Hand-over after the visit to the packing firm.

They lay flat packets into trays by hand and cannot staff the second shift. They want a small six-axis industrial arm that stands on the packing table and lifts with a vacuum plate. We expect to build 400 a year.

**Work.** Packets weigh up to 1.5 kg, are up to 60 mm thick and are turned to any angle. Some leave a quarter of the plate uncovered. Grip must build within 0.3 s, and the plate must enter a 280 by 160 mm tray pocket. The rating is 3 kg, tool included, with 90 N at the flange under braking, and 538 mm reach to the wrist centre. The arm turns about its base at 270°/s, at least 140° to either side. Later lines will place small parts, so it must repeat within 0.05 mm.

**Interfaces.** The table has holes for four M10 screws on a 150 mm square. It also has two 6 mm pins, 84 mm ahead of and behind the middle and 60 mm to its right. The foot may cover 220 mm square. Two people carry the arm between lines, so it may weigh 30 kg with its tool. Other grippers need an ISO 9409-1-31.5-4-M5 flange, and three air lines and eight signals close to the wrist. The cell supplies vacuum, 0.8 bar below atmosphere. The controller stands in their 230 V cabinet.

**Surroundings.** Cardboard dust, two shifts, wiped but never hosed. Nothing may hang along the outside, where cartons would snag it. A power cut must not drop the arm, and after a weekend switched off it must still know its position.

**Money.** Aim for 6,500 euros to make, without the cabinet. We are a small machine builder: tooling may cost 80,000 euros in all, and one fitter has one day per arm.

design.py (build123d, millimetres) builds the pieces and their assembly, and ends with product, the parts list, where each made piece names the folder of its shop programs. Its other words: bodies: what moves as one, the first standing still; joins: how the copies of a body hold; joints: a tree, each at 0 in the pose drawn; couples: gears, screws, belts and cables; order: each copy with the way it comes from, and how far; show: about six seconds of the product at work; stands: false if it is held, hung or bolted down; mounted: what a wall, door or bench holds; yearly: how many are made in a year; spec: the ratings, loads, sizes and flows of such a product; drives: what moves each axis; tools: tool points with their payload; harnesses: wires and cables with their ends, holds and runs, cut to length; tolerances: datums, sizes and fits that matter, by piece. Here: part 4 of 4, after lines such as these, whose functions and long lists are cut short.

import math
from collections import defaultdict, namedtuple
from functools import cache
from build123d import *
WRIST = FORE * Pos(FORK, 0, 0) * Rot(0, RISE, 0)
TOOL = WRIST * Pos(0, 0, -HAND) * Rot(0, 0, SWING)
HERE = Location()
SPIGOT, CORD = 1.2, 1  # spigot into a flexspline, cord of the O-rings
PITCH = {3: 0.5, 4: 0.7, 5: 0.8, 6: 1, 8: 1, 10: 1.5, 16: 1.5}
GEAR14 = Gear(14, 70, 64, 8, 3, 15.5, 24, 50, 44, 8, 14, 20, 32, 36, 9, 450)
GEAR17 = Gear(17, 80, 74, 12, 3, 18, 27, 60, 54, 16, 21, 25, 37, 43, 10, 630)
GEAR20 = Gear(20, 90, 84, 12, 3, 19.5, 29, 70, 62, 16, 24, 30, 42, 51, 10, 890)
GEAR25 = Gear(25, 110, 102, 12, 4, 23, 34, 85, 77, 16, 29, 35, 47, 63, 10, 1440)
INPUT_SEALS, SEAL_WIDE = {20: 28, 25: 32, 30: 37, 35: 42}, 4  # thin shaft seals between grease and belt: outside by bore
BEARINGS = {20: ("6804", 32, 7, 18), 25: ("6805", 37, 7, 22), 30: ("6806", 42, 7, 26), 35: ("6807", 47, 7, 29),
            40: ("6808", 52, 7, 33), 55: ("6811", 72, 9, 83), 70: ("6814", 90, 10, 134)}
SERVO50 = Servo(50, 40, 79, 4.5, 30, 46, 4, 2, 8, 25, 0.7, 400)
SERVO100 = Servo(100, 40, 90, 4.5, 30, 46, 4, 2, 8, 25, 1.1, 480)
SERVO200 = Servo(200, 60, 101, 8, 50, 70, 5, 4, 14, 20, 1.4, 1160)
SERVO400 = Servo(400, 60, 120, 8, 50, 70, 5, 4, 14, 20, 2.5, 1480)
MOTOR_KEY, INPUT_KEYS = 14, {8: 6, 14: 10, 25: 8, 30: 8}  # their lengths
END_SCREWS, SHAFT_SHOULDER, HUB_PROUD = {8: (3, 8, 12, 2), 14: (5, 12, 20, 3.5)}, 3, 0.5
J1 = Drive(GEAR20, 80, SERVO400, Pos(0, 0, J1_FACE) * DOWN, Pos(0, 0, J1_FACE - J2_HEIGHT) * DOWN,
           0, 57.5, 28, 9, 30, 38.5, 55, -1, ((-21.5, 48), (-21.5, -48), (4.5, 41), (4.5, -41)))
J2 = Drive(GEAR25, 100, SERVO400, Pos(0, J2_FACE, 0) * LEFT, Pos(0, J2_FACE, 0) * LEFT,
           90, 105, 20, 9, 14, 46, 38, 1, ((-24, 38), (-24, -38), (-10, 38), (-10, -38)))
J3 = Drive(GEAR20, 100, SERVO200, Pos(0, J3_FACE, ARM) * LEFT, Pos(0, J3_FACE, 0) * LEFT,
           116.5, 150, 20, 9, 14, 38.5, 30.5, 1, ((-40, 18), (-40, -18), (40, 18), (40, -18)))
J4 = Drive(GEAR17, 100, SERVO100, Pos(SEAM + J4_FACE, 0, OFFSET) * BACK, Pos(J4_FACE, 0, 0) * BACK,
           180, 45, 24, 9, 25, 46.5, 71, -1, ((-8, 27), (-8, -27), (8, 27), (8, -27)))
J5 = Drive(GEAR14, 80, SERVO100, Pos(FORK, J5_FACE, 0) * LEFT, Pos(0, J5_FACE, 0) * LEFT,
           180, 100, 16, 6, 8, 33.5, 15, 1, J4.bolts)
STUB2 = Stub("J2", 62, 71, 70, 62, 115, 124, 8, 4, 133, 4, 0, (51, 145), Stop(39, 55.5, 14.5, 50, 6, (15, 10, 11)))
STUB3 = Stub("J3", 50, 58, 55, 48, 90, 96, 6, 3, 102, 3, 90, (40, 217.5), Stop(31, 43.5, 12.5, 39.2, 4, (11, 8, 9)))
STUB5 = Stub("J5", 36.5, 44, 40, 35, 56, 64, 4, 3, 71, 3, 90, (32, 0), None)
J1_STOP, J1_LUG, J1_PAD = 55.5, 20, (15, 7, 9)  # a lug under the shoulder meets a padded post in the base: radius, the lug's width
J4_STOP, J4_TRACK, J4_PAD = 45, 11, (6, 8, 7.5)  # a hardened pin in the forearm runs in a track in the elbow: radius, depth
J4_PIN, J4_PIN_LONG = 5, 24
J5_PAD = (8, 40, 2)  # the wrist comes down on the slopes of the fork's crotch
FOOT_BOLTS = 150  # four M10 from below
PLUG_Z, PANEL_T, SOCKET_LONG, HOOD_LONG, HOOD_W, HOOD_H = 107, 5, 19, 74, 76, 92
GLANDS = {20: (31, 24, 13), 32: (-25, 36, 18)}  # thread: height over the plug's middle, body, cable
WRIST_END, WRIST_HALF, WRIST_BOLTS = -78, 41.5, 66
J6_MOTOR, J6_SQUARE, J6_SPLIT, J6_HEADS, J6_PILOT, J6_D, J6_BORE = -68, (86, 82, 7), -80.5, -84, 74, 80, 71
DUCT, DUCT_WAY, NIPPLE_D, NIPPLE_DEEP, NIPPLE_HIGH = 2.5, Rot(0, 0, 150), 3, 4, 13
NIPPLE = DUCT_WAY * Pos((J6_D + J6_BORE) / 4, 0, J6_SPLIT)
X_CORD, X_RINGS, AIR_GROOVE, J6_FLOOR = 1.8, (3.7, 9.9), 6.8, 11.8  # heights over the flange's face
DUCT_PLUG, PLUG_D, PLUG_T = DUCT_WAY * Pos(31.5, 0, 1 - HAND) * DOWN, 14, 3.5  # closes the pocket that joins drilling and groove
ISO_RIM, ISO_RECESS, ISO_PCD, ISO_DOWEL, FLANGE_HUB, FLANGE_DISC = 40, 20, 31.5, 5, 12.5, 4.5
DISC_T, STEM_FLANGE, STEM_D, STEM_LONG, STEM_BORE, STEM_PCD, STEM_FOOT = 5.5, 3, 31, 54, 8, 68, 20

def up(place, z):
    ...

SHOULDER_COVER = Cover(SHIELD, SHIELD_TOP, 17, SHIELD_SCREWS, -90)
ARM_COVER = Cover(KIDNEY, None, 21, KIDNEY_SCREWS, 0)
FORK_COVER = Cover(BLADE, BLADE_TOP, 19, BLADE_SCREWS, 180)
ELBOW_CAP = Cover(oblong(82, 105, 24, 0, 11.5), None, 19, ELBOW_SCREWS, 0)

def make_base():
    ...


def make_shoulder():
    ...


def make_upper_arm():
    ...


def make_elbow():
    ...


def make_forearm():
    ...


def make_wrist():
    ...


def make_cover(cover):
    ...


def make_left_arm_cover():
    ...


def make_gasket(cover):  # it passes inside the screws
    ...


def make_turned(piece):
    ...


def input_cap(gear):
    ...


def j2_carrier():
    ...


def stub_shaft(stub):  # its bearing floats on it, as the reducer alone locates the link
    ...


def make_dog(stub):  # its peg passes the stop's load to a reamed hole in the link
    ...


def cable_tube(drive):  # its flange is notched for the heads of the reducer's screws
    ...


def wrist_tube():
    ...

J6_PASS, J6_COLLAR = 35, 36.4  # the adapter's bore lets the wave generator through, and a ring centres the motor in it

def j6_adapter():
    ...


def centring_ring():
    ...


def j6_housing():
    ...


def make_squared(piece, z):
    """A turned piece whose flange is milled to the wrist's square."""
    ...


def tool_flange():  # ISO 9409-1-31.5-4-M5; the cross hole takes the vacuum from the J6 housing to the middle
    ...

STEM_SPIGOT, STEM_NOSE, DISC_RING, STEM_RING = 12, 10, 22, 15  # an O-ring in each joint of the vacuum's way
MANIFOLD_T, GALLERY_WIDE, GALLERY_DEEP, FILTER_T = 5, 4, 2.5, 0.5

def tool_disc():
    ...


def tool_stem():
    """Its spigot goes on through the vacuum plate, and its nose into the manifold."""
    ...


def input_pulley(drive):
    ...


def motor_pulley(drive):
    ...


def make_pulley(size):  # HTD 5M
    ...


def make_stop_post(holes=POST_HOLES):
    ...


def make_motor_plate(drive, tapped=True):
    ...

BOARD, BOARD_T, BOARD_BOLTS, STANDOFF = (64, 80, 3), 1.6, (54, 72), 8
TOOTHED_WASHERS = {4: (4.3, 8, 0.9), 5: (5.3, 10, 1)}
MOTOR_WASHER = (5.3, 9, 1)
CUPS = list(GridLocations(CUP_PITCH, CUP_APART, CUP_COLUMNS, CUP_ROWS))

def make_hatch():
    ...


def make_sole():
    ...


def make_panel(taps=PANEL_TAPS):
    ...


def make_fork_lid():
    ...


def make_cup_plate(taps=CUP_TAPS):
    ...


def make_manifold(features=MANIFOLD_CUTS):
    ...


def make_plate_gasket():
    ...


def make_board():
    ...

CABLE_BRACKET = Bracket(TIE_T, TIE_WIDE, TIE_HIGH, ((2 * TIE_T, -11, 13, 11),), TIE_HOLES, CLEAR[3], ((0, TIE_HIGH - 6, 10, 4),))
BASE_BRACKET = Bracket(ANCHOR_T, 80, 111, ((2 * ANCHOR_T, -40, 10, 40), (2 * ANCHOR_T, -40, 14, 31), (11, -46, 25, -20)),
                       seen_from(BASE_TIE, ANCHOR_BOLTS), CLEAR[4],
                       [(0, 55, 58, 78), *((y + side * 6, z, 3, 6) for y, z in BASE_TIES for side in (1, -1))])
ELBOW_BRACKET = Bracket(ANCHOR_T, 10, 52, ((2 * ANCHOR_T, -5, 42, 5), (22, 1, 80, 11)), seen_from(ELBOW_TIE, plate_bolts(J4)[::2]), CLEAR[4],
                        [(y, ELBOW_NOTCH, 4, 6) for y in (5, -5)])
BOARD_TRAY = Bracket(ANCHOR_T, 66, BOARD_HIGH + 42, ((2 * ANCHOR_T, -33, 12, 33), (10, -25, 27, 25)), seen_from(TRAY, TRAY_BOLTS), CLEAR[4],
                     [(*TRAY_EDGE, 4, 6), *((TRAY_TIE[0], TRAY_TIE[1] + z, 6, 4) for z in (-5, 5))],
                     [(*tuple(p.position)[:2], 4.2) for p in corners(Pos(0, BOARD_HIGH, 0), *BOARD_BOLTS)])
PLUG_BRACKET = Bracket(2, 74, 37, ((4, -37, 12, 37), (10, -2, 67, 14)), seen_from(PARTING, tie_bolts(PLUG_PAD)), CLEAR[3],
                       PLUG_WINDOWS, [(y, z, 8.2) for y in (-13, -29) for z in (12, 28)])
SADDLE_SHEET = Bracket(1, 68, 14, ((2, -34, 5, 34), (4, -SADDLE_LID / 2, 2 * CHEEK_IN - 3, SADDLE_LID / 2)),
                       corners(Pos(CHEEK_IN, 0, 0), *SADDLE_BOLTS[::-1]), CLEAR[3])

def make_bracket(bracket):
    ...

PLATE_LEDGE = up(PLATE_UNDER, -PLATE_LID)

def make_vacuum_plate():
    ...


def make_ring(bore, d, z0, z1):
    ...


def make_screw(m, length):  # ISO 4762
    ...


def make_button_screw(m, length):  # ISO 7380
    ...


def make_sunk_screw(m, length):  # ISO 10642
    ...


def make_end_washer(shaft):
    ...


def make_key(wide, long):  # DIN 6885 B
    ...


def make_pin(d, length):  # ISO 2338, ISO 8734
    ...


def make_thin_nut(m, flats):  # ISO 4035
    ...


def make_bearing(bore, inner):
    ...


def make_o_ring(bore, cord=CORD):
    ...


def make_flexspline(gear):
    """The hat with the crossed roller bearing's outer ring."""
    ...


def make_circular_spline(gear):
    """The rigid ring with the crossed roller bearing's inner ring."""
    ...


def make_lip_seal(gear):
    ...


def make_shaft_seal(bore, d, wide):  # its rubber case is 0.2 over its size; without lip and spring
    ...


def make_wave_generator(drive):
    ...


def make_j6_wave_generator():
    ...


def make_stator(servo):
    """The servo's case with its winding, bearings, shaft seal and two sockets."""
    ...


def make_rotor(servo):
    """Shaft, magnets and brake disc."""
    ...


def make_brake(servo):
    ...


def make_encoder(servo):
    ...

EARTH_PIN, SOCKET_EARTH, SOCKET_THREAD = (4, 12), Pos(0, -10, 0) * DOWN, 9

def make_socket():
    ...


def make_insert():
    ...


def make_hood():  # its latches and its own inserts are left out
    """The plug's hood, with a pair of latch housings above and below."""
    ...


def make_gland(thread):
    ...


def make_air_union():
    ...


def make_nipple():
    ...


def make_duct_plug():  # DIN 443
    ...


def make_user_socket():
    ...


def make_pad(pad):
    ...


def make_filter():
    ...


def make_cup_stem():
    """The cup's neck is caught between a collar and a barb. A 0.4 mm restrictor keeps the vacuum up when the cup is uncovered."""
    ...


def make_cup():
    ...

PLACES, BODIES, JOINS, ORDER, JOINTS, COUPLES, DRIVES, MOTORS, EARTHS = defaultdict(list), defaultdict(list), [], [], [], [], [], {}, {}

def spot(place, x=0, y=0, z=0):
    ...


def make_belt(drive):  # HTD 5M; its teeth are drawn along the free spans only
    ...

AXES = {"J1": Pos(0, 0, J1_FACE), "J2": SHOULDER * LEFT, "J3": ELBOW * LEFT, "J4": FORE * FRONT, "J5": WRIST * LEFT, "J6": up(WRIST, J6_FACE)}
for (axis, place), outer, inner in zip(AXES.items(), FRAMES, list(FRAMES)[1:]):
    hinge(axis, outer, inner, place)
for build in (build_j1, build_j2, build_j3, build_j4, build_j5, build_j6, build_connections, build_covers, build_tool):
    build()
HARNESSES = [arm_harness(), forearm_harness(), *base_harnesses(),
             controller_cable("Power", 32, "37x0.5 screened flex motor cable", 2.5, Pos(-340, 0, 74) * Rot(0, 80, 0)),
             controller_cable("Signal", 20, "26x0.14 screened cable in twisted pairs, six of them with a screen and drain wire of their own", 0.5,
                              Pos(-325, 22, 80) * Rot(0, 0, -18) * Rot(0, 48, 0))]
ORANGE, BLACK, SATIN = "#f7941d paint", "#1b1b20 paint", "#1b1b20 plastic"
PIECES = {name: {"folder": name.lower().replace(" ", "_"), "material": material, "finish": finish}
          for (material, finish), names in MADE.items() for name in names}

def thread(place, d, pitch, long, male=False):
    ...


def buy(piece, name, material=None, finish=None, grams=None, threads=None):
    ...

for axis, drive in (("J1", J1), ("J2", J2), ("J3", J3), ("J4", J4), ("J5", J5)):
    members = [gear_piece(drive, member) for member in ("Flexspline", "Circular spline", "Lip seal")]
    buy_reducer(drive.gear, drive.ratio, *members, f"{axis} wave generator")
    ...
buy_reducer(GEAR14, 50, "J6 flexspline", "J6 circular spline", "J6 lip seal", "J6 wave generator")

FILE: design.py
for servo in (SERVO50, SERVO100, SERVO200, SERVO400):
    for member, share, finish in (("stator", 0.62, "dark grey paint"), ("rotor", 0.18, "steel"), ("brake", 0.17, "zinc steel"), ("encoder", 0.03, "green plastic")):
        buy(f"Servo {servo.watts} W {member}", f"AC servo motor {servo.side} frame 230 V {servo.watts} W 3000 rpm with holding brake, "
            "absolute encoder, oil seal and keyed shaft", "steel", finish, round(share * servo.grams))
    m, screw, d, thick = END_SCREWS[servo.shaft]
    PIECES[f"Servo {servo.watts} W rotor"]["threads"] = [thread(up(HERE, servo.reach), m, PITCH[m], screw)]
    buy(f"End washer M{m}", f"countersunk shaft end washer {d} x {thick}", "steel", "blackened steel")
for bore, d in INPUT_SEALS.items():
    buy(f"Input seal {bore}", f"radial shaft seal {bore}x{d}x{SEAL_WIDE}", "rubber NBR", "black rubber", 2)
for bore, (number, d, wide, grams) in BEARINGS.items():
    for kind, seals in (("Bearing", "-RS"), ("Open bearing", "")) if bore in INPUT_SEALS else (("Bearing", "-2RS"),):
        for ring, share in (("inner", 0.4), ("outer", 0.6)):
            buy(f"{kind} {number} {ring} ring", f"ball bearing {number}{seals} {bore}x{d}x{wide}", "steel", "steel", round(share * grams))
STANDARDS = {"Screw": "ISO4762", "Button screw": "ISO7380", "Sunk screw": "ISO10642", "Dowel": "ISO2338", "Thin nut": "ISO4035"}
for name in PLACES:
    kind, _, size = name.rpartition(" ")
    if kind in STANDARDS:
        buy(name, f"{STANDARDS[kind]} {size}")
    elif kind == "Key":
        buy(name, f"parallel key DIN 6885 B {size}", "steel C45", "steel")
    elif kind == "O ring":
        buy(name, f"ORING {size}x{CORD}", "rubber NBR")
buy(f"Stop pin {J4_PIN}", f"hardened dowel pin to ISO 8734, {J4_PIN} x {J4_PIN_LONG}", "bearing steel 100Cr6", "steel")
for axis, pad in (("J1", J1_PAD), ("J2", STUB2.stop.pad), ("J3", STUB3.stop.pad), ("J4", J4_PAD), ("J5", J5_PAD)):
    buy(f"{axis} stop pad", "urethane buffer block 95 Shore A, {:g} x {:g} x {:g}".format(*pad), "TPU", "black rubber")
for size in GLANDS:
    buy(f"Gland M{size}", f"EMC cable gland M{size}x1.5", "brass", "nickel", 2 * size, [thread(HERE, size, 1.5, 8, True)])
CONNECTOR = "heavy-duty connector 2 x 42 poles and leading PE, 10 A 250 V: die-cast bulkhead housing, inserts and latching hood"
buy("Socket", CONNECTOR, "aluminium A380", BLACK, 200, [thread(SOCKET_EARTH, 4, PITCH[4], SOCKET_THREAD)])
buy("Hood", CONNECTOR, "aluminium A380", BLACK, 400, [thread(Pos(x, 0, HOOD_LONG), size, 1.5, 8) for size, (x, _, _) in GLANDS.items()])
buy("Power insert", CONNECTOR, "PC", "grey plastic", 60)
buy("Signal insert", CONNECTOR, "PC", "grey plastic", 60)
buy("Cover screw", "ISO4762 M3x10", finish="stainless steel")
buy("Bright screw", "ISO4762 M4x12", finish="stainless steel")
buy("Hatch screw", "ISO7380 M3x8", finish="stainless steel")
buy("Earth screw", "ISO7380 M5x8", finish="stainless steel")
buy("Bonding screw", "ISO4762 M4x8", finish="zinc steel")
buy("Motor washer", "ribbed lock washer VS5", "steel", "blackened steel")
for size in TOOTHED_WASHERS:
    buy(f"Earth washer M{size}", f"serrated lock washer DIN 6798 A for M{size}", "steel", "zinc steel")
buy("Standoff", f"STANDOFF M3x{STANDOFF}")
buy("Flange seal", f"X-ring {ISO_RIM}x{X_CORD}", "rubber NBR", "black rubber")
buy("Duct plug", f"core plug DIN 443, {PLUG_D} x {PLUG_T}", "steel", "zinc steel")
buy("Air union", "push-in bulkhead union for 4 mm hose, M8x1", "brass", "nickel", 6, [thread(HERE, 8, PITCH[8], 7, True)])
buy("Vacuum fitting", "press-in barbed nipple for 4 x 2.5 hose", "stainless steel 303", "stainless steel")
buy("User socket", "M12 panel socket 12 poles, M16x1.5, with a pin header in its back", "brass", "nickel", 18, [thread(HERE, 16, PITCH[16], 10, True)])
buy("Air filter", f"press-in rimmed wire mesh filter disc {STEM_SPIGOT} x {FILTER_T}, 50 um", "stainless steel 304", "stainless steel")
buy("Cup stem", "suction cup stem M5 with collar, sealing washer, 0.4 mm restrictor and mesh", "brass", "nickel", 2, [thread(HERE, 5, PITCH[5], 4, True)])
buy("Suction cup", "bellows suction cup 15 mm", "silicone", "#e8c81e rubber", 1.5)
PIECES["Encoder board"] = {"folder": "encoder_board", "material": "FR4", "finish": "green plastic"}


def copies(name, piece):
    return [place * piece for place in PLACES[name]]


if __name__ == "__main__":
    assembly = Compound(children=[
        *copies("Base", make_base()),  # Base
        *copies("Shoulder", make_shoulder()),  # Shoulder
        *copies("Upper arm", make_upper_arm()),  # Upper arm
        *copies("Elbow", make_elbow()),  # Elbow
        *copies("Forearm", make_forearm()),  # Forearm
        *copies("Wrist", make_wrist()),  # Wrist
        *copies("Shoulder cover", make_cover(SHOULDER_COVER)),  # Shoulder cover
        *copies("Right arm cover", make_cover(ARM_COVER)),  # Right arm cover
        *copies("Left arm cover", make_left_arm_cover()),  # Left arm cover
        *copies("Fork cover", make_cover(FORK_COVER)),  # Fork cover
        *copies("Elbow cap", make_cover(ELBOW_CAP)),  # Elbow cap
        *copies("Shoulder gasket", make_gasket(SHOULDER_COVER)),  # Shoulder gasket
        *copies("Arm gasket", make_gasket(ARM_COVER)),  # Arm gasket
        *copies("Fork gasket", make_gasket(FORK_COVER)),  # Fork gasket
        *copies("Elbow gasket", make_gasket(ELBOW_CAP)),  # Elbow gasket
        *copies("Plate gasket", make_plate_gasket()),  # Plate gasket
        *copies("Input cap 14", make_turned(input_cap(GEAR14))),  # Input cap 14
        *copies("Input cap 17", make_turned(input_cap(GEAR17))),  # Input cap 17
        *copies("Input cap 20", make_turned(input_cap(GEAR20))),  # Input cap 20
        *copies("J2 carrier", make_turned(j2_carrier())),  # J2 carrier
        *copies("Centring ring", make_turned(centring_ring())),  # Centring ring
        *copies("Tool disc", make_turned(tool_disc())),  # Tool disc
        *copies("Tool stem", make_turned(tool_stem())),  # Tool stem
        *copies("Vacuum plate", make_vacuum_plate()),  # Vacuum plate
        *copies("Cup plate", make_cup_plate()),  # Cup plate
        *copies("Manifold", make_manifold()),  # Manifold
        *copies("Pulley 28T bore 30", make_pulley(input_pulley(J1))),  # Pulley 28T bore 30
        *copies("Pulley 28T bore 14", make_pulley(motor_pulley(J1))),  # Pulley 28T bore 14
        *copies("Pulley 20T bore 14", make_pulley(input_pulley(J2))),  # Pulley 20T bore 14
        *copies("Pulley 20T bore 14 with hub", make_pulley(motor_pulley(J2))),  # Pulley 20T bore 14 with hub
        *copies("Pulley 24T bore 25", make_pulley(input_pulley(J4))),  # Pulley 24T bore 25
        *copies("Pulley 24T bore 8", make_pulley(motor_pulley(J4))),  # Pulley 24T bore 8
        *copies("Pulley 16T bore 8", make_pulley(input_pulley(J5))),  # Pulley 16T bore 8
        *copies("Pulley 16T bore 8 with hub", make_pulley(motor_pulley(J5))),  # Pulley 16T bore 8 with hub
        *copies("J2 stub shaft", make_turned(stub_shaft(STUB2))),  # J2 stub shaft
        *copies("J3 stub shaft", make_turned(stub_shaft(STUB3))),  # J3 stub shaft
        *copies("J5 stub shaft", make_turned(stub_shaft(STUB5))),  # J5 stub shaft
        *copies("J2 dog", make_dog(STUB2)),  # J2 dog
        *copies("J3 dog", make_dog(STUB3)),  # J3 dog
        *copies("J6 adapter", make_squared(j6_adapter(), WRIST_END)),  # J6 adapter
        *copies("J6 housing", make_squared(j6_housing(), J6_SPLIT)),  # J6 housing
        *copies("Hatch", make_hatch()),  # Hatch
        *copies("Rear panel", make_panel()),  # Rear panel
        *copies("Saddle lid", make_bracket(SADDLE_SHEET)),  # Saddle lid
        *copies("Fork lid", make_fork_lid()),  # Fork lid
        *copies("J1 motor plate", make_motor_plate(J1)),  # J1 motor plate
        *copies("J2 motor plate", make_motor_plate(J2)),  # J2 motor plate
        *copies("J3 motor plate", make_motor_plate(J3)),  # J3 motor plate
        *copies("Wrist motor plate", make_motor_plate(J5)),  # Wrist motor plate
        *copies("J1 stop post", make_stop_post()),  # J1 stop post
        *copies("Base bracket", make_bracket(BASE_BRACKET)),  # Base bracket
        *copies("Elbow bracket", make_bracket(ELBOW_BRACKET)),  # Elbow bracket
        *copies("Sole", make_sole()),  # Sole
        *copies("Cable bracket", make_bracket(CABLE_BRACKET)),  # Cable bracket
        *copies("Plug bracket", make_bracket(PLUG_BRACKET)),  # Plug bracket
        *copies("Board tray", make_bracket(BOARD_TRAY)),  # Board tray
        *copies("Tool flange", make_turned(tool_flange())),  # Tool flange
        *copies("J1 cable tube", make_turned(cable_tube(J1))),  # J1 cable tube
        *copies("J4 cable tube", make_turned(cable_tube(J4))),  # J4 cable tube
        *copies("J5 cable tube", make_turned(wrist_tube())),  # J5 cable tube
        *copies("Flexspline 20", make_flexspline(GEAR20)),  # Flexspline 20
        *copies("Circular spline 20", make_circular_spline(GEAR20)),  # Circular spline 20
        *copies("J1 wave generator", make_wave_generator(J1)),  # J1 wave generator
        *copies("Lip seal 20", make_lip_seal(GEAR20)),  # Lip seal 20
        *copies("J1 belt", make_belt(J1)),  # J1 belt
        *copies("Flexspline 25", make_flexspline(GEAR25)),  # Flexspline 25
        *copies("Circular spline 25", make_circular_spline(GEAR25)),  # Circular spline 25
        *copies("J2 wave generator", make_wave_generator(J2)),  # J2 wave generator
        *copies("Lip seal 25", make_lip_seal(GEAR25)),  # Lip seal 25
        *copies("J2 belt", make_belt(J2)),  # J2 belt
        *copies("J3 flexspline", make_flexspline(GEAR20)),  # J3 flexspline
        *copies("J3 circular spline", make_circular_spline(GEAR20)),  # J3 circular spline
        *copies("J3 wave generator", make_wave_generator(J3)),  # J3 wave generator
        *copies("J3 lip seal", make_lip_seal(GEAR20)),  # J3 lip seal
        *copies("J3 belt", make_belt(J3)),  # J3 belt
        *copies("Flexspline 17", make_flexspline(GEAR17)),  # Flexspline 17
        *copies("Circular spline 17", make_circular_spline(GEAR17)),  # Circular spline 17
        *copies("J4 wave generator", make_wave_generator(J4)),  # J4 wave generator
        *copies("Lip seal 17", make_lip_seal(GEAR17)),  # Lip seal 17
        *copies("J4 belt", make_belt(J4)),  # J4 belt
        *copies("Flexspline 14", make_flexspline(GEAR14)),  # Flexspline 14
        *copies("Circular spline 14", make_circular_spline(GEAR14)),  # Circular spline 14
        *copies("J5 wave generator", make_wave_generator(J5)),  # J5 wave generator
        *copies("Lip seal 14", make_lip_seal(GEAR14)),  # Lip seal 14
        *copies("J5 belt", make_belt(J5)),  # J5 belt
        *copies("J6 flexspline", make_flexspline(GEAR14)),  # J6 flexspline
        *copies("J6 circular spline", make_circular_spline(GEAR14)),  # J6 circular spline
        *copies("J6 wave generator", make_j6_wave_generator()),  # J6 wave generator
        *copies("J6 lip seal", make_lip_seal(GEAR14)),  # J6 lip seal
        *copies("Servo 50 W stator", make_stator(SERVO50)),  # Servo 50 W stator
        *copies("Servo 50 W rotor", make_rotor(SERVO50)),  # Servo 50 W rotor
        *copies("Servo 50 W brake", make_brake(SERVO50)),  # Servo 50 W brake
        *copies("Servo 50 W encoder", make_encoder(SERVO50)),  # Servo 50 W encoder
        *copies("Servo 100 W stator", make_stator(SERVO100)),  # Servo 100 W stator
        *copies("Servo 100 W rotor", make_rotor(SERVO100)),  # Servo 100 W rotor
        *copies("Servo 100 W brake", make_brake(SERVO100)),  # Servo 100 W brake
        *copies("Servo 100 W encoder", make_encoder(SERVO100)),  # Servo 100 W encoder
        *copies("Servo 200 W stator", make_stator(SERVO200)),  # Servo 200 W stator
        *copies("Servo 200 W rotor", make_rotor(SERVO200)),  # Servo 200 W rotor
        *copies("Servo 200 W brake", make_brake(SERVO200)),  # Servo 200 W brake
        *copies("Servo 200 W encoder", make_encoder(SERVO200)),  # Servo 200 W encoder
        *copies("Servo 400 W stator", make_stator(SERVO400)),  # Servo 400 W stator
        *copies("Servo 400 W rotor", make_rotor(SERVO400)),  # Servo 400 W rotor
        *copies("Servo 400 W brake", make_brake(SERVO400)),  # Servo 400 W brake
        *copies("Servo 400 W encoder", make_encoder(SERVO400)),  # Servo 400 W encoder
        *copies("Bearing 6804 inner ring", make_bearing(20, inner=True)),  # Bearing 6804 inner ring
        *copies("Bearing 6804 outer ring", make_bearing(20, inner=False)),  # Bearing 6804 outer ring
        *copies("Bearing 6805 inner ring", make_bearing(25, inner=True)),  # Bearing 6805 inner ring
        *copies("Bearing 6805 outer ring", make_bearing(25, inner=False)),  # Bearing 6805 outer ring
        *copies("Bearing 6806 inner ring", make_bearing(30, inner=True)),  # Bearing 6806 inner ring
        *copies("Bearing 6806 outer ring", make_bearing(30, inner=False)),  # Bearing 6806 outer ring
        *copies("Bearing 6807 inner ring", make_bearing(35, inner=True)),  # Bearing 6807 inner ring
        *copies("Bearing 6807 outer ring", make_bearing(35, inner=False)),  # Bearing 6807 outer ring
        *copies("Bearing 6808 inner ring", make_bearing(40, inner=True)),  # Bearing 6808 inner ring
        *copies("Bearing 6808 outer ring", make_bearing(40, inner=False)),  # Bearing 6808 outer ring
        *copies("Bearing 6811 inner ring", make_bearing(55, inner=True)),  # Bearing 6811 inner ring
        *copies("Bearing 6811 outer ring", make_bearing(55, inner=False)),  # Bearing 6811 outer ring
        *copies("Bearing 6814 inner ring", make_bearing(70, inner=True)),  # Bearing 6814 inner ring
        *copies("Bearing 6814 outer ring", make_bearing(70, inner=False)),  # Bearing 6814 outer ring
        *copies("Open bearing 6804 inner ring", make_bearing(20, inner=True)),  # Open bearing 6804 inner ring
        *copies("Open bearing 6804 outer ring", make_bearing(20, inner=False)),  # Open bearing 6804 outer ring
        *copies("Open bearing 6805 inner ring", make_bearing(25, inner=True)),  # Open bearing 6805 inner ring
        *copies("Open bearing 6805 outer ring", make_bearing(25, inner=False)),  # Open bearing 6805 outer ring
        *copies("Open bearing 6806 inner ring", make_bearing(30, inner=True)),  # Open bearing 6806 inner ring
        *copies("Open bearing 6806 outer ring", make_bearing(30, inner=False)),  # Open bearing 6806 outer ring
        *copies("Open bearing 6807 inner ring", make_bearing(35, inner=True)),  # Open bearing 6807 inner ring
        *copies("Open bearing 6807 outer ring", make_bearing(35, inner=False)),  # Open bearing 6807 outer ring
        *copies("O ring 74", make_o_ring(74)),  # O ring 74
        *copies("Screw M3x30", make_screw(3, 30)),  # Screw M3x30
        *copies("Screw M5x14", make_screw(5, 14)),  # Screw M5x14
        *copies("Key 2x2x8", make_key(2, INPUT_KEYS[25])),  # Key 2x2x8
        *copies("Key 3x3x6", make_key(3, INPUT_KEYS[8])),  # Key 3x3x6
        *copies("Key 3x3x8", make_key(3, INPUT_KEYS[30])),  # Key 3x3x8
        *copies("Key 3x3x14", make_key(3, MOTOR_KEY)),  # Key 3x3x14
        *copies("Key 5x5x10", make_key(5, INPUT_KEYS[14])),  # Key 5x5x10
        *copies("Key 5x5x14", make_key(5, MOTOR_KEY)),  # Key 5x5x14
        *copies("End washer M3", make_end_washer(8)),  # End washer M3
        *copies("End washer M5", make_end_washer(14)),  # End washer M5
        *copies("Sunk screw M3x8", make_sunk_screw(3, 8)),  # Sunk screw M3x8
        *copies("Input seal 20", make_shaft_seal(20, INPUT_SEALS[20], SEAL_WIDE)),  # Input seal 20
        *copies("Input seal 25", make_shaft_seal(25, INPUT_SEALS[25], SEAL_WIDE)),  # Input seal 25
        *copies("Input seal 30", make_shaft_seal(30, INPUT_SEALS[30], SEAL_WIDE)),  # Input seal 30
        *copies("Input seal 35", make_shaft_seal(35, INPUT_SEALS[35], SEAL_WIDE)),  # Input seal 35
        *copies("Screw M4x12", make_screw(4, 12)),  # Screw M4x12
        *copies("O ring 55", make_o_ring(55)),  # O ring 55
        *copies("Screw M6x20", make_screw(6, 20)),  # Screw M6x20
        *copies("Screw M3x25", make_screw(3, 25)),  # Screw M3x25
        *copies("Screw M3x6", make_screw(3, 6)),  # Screw M3x6
        *copies("O ring 89", make_o_ring(89)),  # O ring 89
        *copies("Screw M4x30", make_screw(4, 30)),  # Screw M4x30
        *copies("Button screw M3x5", make_button_screw(3, 5)),  # Button screw M3x5
        *copies("O ring 68", make_o_ring(68)),  # O ring 68
        *copies("Screw M4x10", make_screw(4, 10)),  # Screw M4x10
        *copies("Stop pin 5", make_pin(J4_PIN, J4_PIN_LONG)),  # Stop pin 5
        *copies("J1 stop pad", make_pad(J1_PAD)),  # J1 stop pad
        *copies("J2 stop pad", make_pad(STUB2.stop.pad)),  # J2 stop pad
        *copies("J3 stop pad", make_pad(STUB3.stop.pad)),  # J3 stop pad
        *copies("J4 stop pad", make_pad(J4_PAD)),  # J4 stop pad
        *copies("J5 stop pad", make_pad(J5_PAD)),  # J5 stop pad
        *copies("Screw M4x20", make_screw(4, 20)),  # Screw M4x20
        *copies("Dowel 4x10", make_pin(4, 10)),  # Dowel 4x10
        *copies("Dowel 3x8", make_pin(3, 8)),  # Dowel 3x8
        *copies("Screw M3x8", make_screw(3, 8)),  # Screw M3x8
        *copies("O ring 64", make_o_ring(64)),  # O ring 64
        *copies("O ring 47", make_o_ring(47)),  # O ring 47
        *copies("O ring 37", make_o_ring(37)),  # O ring 37
        *copies("O ring 54", make_o_ring(54)),  # O ring 54
        *copies("Screw M3x20", make_screw(3, 20)),  # Screw M3x20
        *copies("O ring 35", make_o_ring(J6_PASS)),  # O ring 35
        *copies("O ring 30", make_o_ring(SERVO50.spigot)),  # O ring 30
        *copies("Button screw M3x8", make_button_screw(3, 8)),  # Button screw M3x8
        *copies("Dowel 5x12", make_pin(5, 12)),  # Dowel 5x12
        *copies("O ring 22", make_o_ring(22)),  # O ring 22
        *copies("Sunk screw M5x12", make_sunk_screw(5, 12)),  # Sunk screw M5x12
        *copies("O ring 15", make_o_ring(15)),  # O ring 15
        *copies("O ring 10", make_o_ring(STEM_NOSE)),  # O ring 10
        *copies("Dowel 4x8", make_pin(4, 8)),  # Dowel 4x8
        *copies("Air filter", make_filter()),  # Air filter
        *copies("Button screw M4x8", make_button_screw(4, 8)),  # Button screw M4x8
        *copies("Button screw M4x12", make_button_screw(4, 12)),  # Button screw M4x12
        *copies("Button screw M3x10", make_button_screw(3, 10)),  # Button screw M3x10
        *copies("Gland M20", make_gland(20)),  # Gland M20
        *copies("Gland M32", make_gland(32)),  # Gland M32
        *copies("Socket", make_socket()),  # Socket
        *copies("Hood", make_hood()),  # Hood
        *copies("Power insert", make_insert()),  # Power insert
        *copies("Signal insert", make_insert()),  # Signal insert
        *copies("Cover screw", make_screw(3, 10)),  # Cover screw
        *copies("Bright screw", make_screw(4, 12)),  # Bright screw
        *copies("Earth screw", make_button_screw(5, 8)),  # Earth screw
        *copies("Hatch screw", make_button_screw(3, 8)),  # Hatch screw
        *copies("Bonding screw", make_screw(4, 8)),  # Bonding screw
        *copies("Thin nut M8x1", make_thin_nut(8, 13)),  # Thin nut M8x1
        *copies("Earth washer M4", make_ring(*TOOTHED_WASHERS[4][:2], 0, TOOTHED_WASHERS[4][2])),  # Earth washer M4
        *copies("Earth washer M5", make_ring(*TOOTHED_WASHERS[5][:2], 0, TOOTHED_WASHERS[5][2])),  # Earth washer M5

        *copies("Motor washer", make_ring(*MOTOR_WASHER[:2], 0, MOTOR_WASHER[2])),  # Motor washer
        *copies("Standoff", make_ring(3, 4.2, 0, STANDOFF)),  # Standoff
        *copies("Flange seal", make_o_ring(ISO_RIM, X_CORD)),  # Flange seal
        *copies("Air union", make_air_union()),  # Air union
        *copies("Vacuum fitting", make_nipple()),  # Vacuum fitting
        *copies("Duct plug", make_duct_plug()),  # Duct plug
        *copies("User socket", make_user_socket()),  # User socket
        *copies("Cup stem", make_cup_stem()),  # Cup stem
        *copies("Suction cup", make_cup()),  # Suction cup
        *copies("Encoder board", make_board()),  # Encoder board
    ])

product = {
    "name": "Compact six-axis arm with vacuum plate",
    "yearly": 400,
    "pieces": PIECES,
    "bodies": BODIES,
    "joins": JOINS,
    "joints": JOINTS,
    "couples": COUPLES,
    "drives": DRIVES,
    # Rated 3 kg, the tool's own 1.3 kg included. With the tool held level, J5 bears them up to 100 mm from the flange's face:
    # that is 1.5 kg of work up to 60 mm thick on the cups
    "tools": [{"on": "Tool flange-1", "at": spot(TOOL), "payload_kg": 3}],
    "harnesses": HARNESSES,
    "order": ORDER,
    # Each flange is aligned and screwed tight, and its two dowel holes are then reamed through it and the casting; they stay a pair
    "tolerances": {"together": [["Shoulder", "J2 carrier"], ["Shoulder", "J2 stub shaft"], ["Upper arm", "J3 stub shaft"]]},
    "show": [{"move": {"J2": 4, "J3": 10, "J5": -14}, "seconds": 0.7},
             {"move": {"J2": -12, "J3": 8, "J5": 4}, "seconds": 0.7},
             {"move": {"J1": 85, "J6": -85}, "seconds": 1.1},
             {"move": {"J2": 14, "J3": 16, "J5": -30}, "seconds": 0.8},
             {"move": {"J2": -22, "J3": 10, "J5": 12}, "seconds": 0.8},
             {"move": {"J1": -30, "J4": 80, "J5": -125, "J6": 90}, "seconds": 1.4},
             {"move": {axis: 0 for axis in AXES}, "seconds": 1.3}],
    "stands": False,
    "mounted": ["Base-1"],
    "spec": {"grams": 23500, "mates": [["Tool flange-1", f"PCD {ISO_PCD}"], ["Base-1", f"holes {FOOT_BOLTS}"]],
             "loads": [{"on": "Tool flange-1", "newtons": 90, "way": [0, 0, -1], "at": spot(TOOL)}],  # the payload at 3 g
             "flows": [{"of": "air", "bar": 0.8, "bore": 1.5, "in": spot(up(TOOL, -DISC_T - STEM_LONG) * PLATE_LEDGE * CUPS[0], z=-GALLERY_DEEP / 2),
                        "out": spot(WRIST * NIPPLE, z=NIPPLE_HIGH - 2)}]},
}
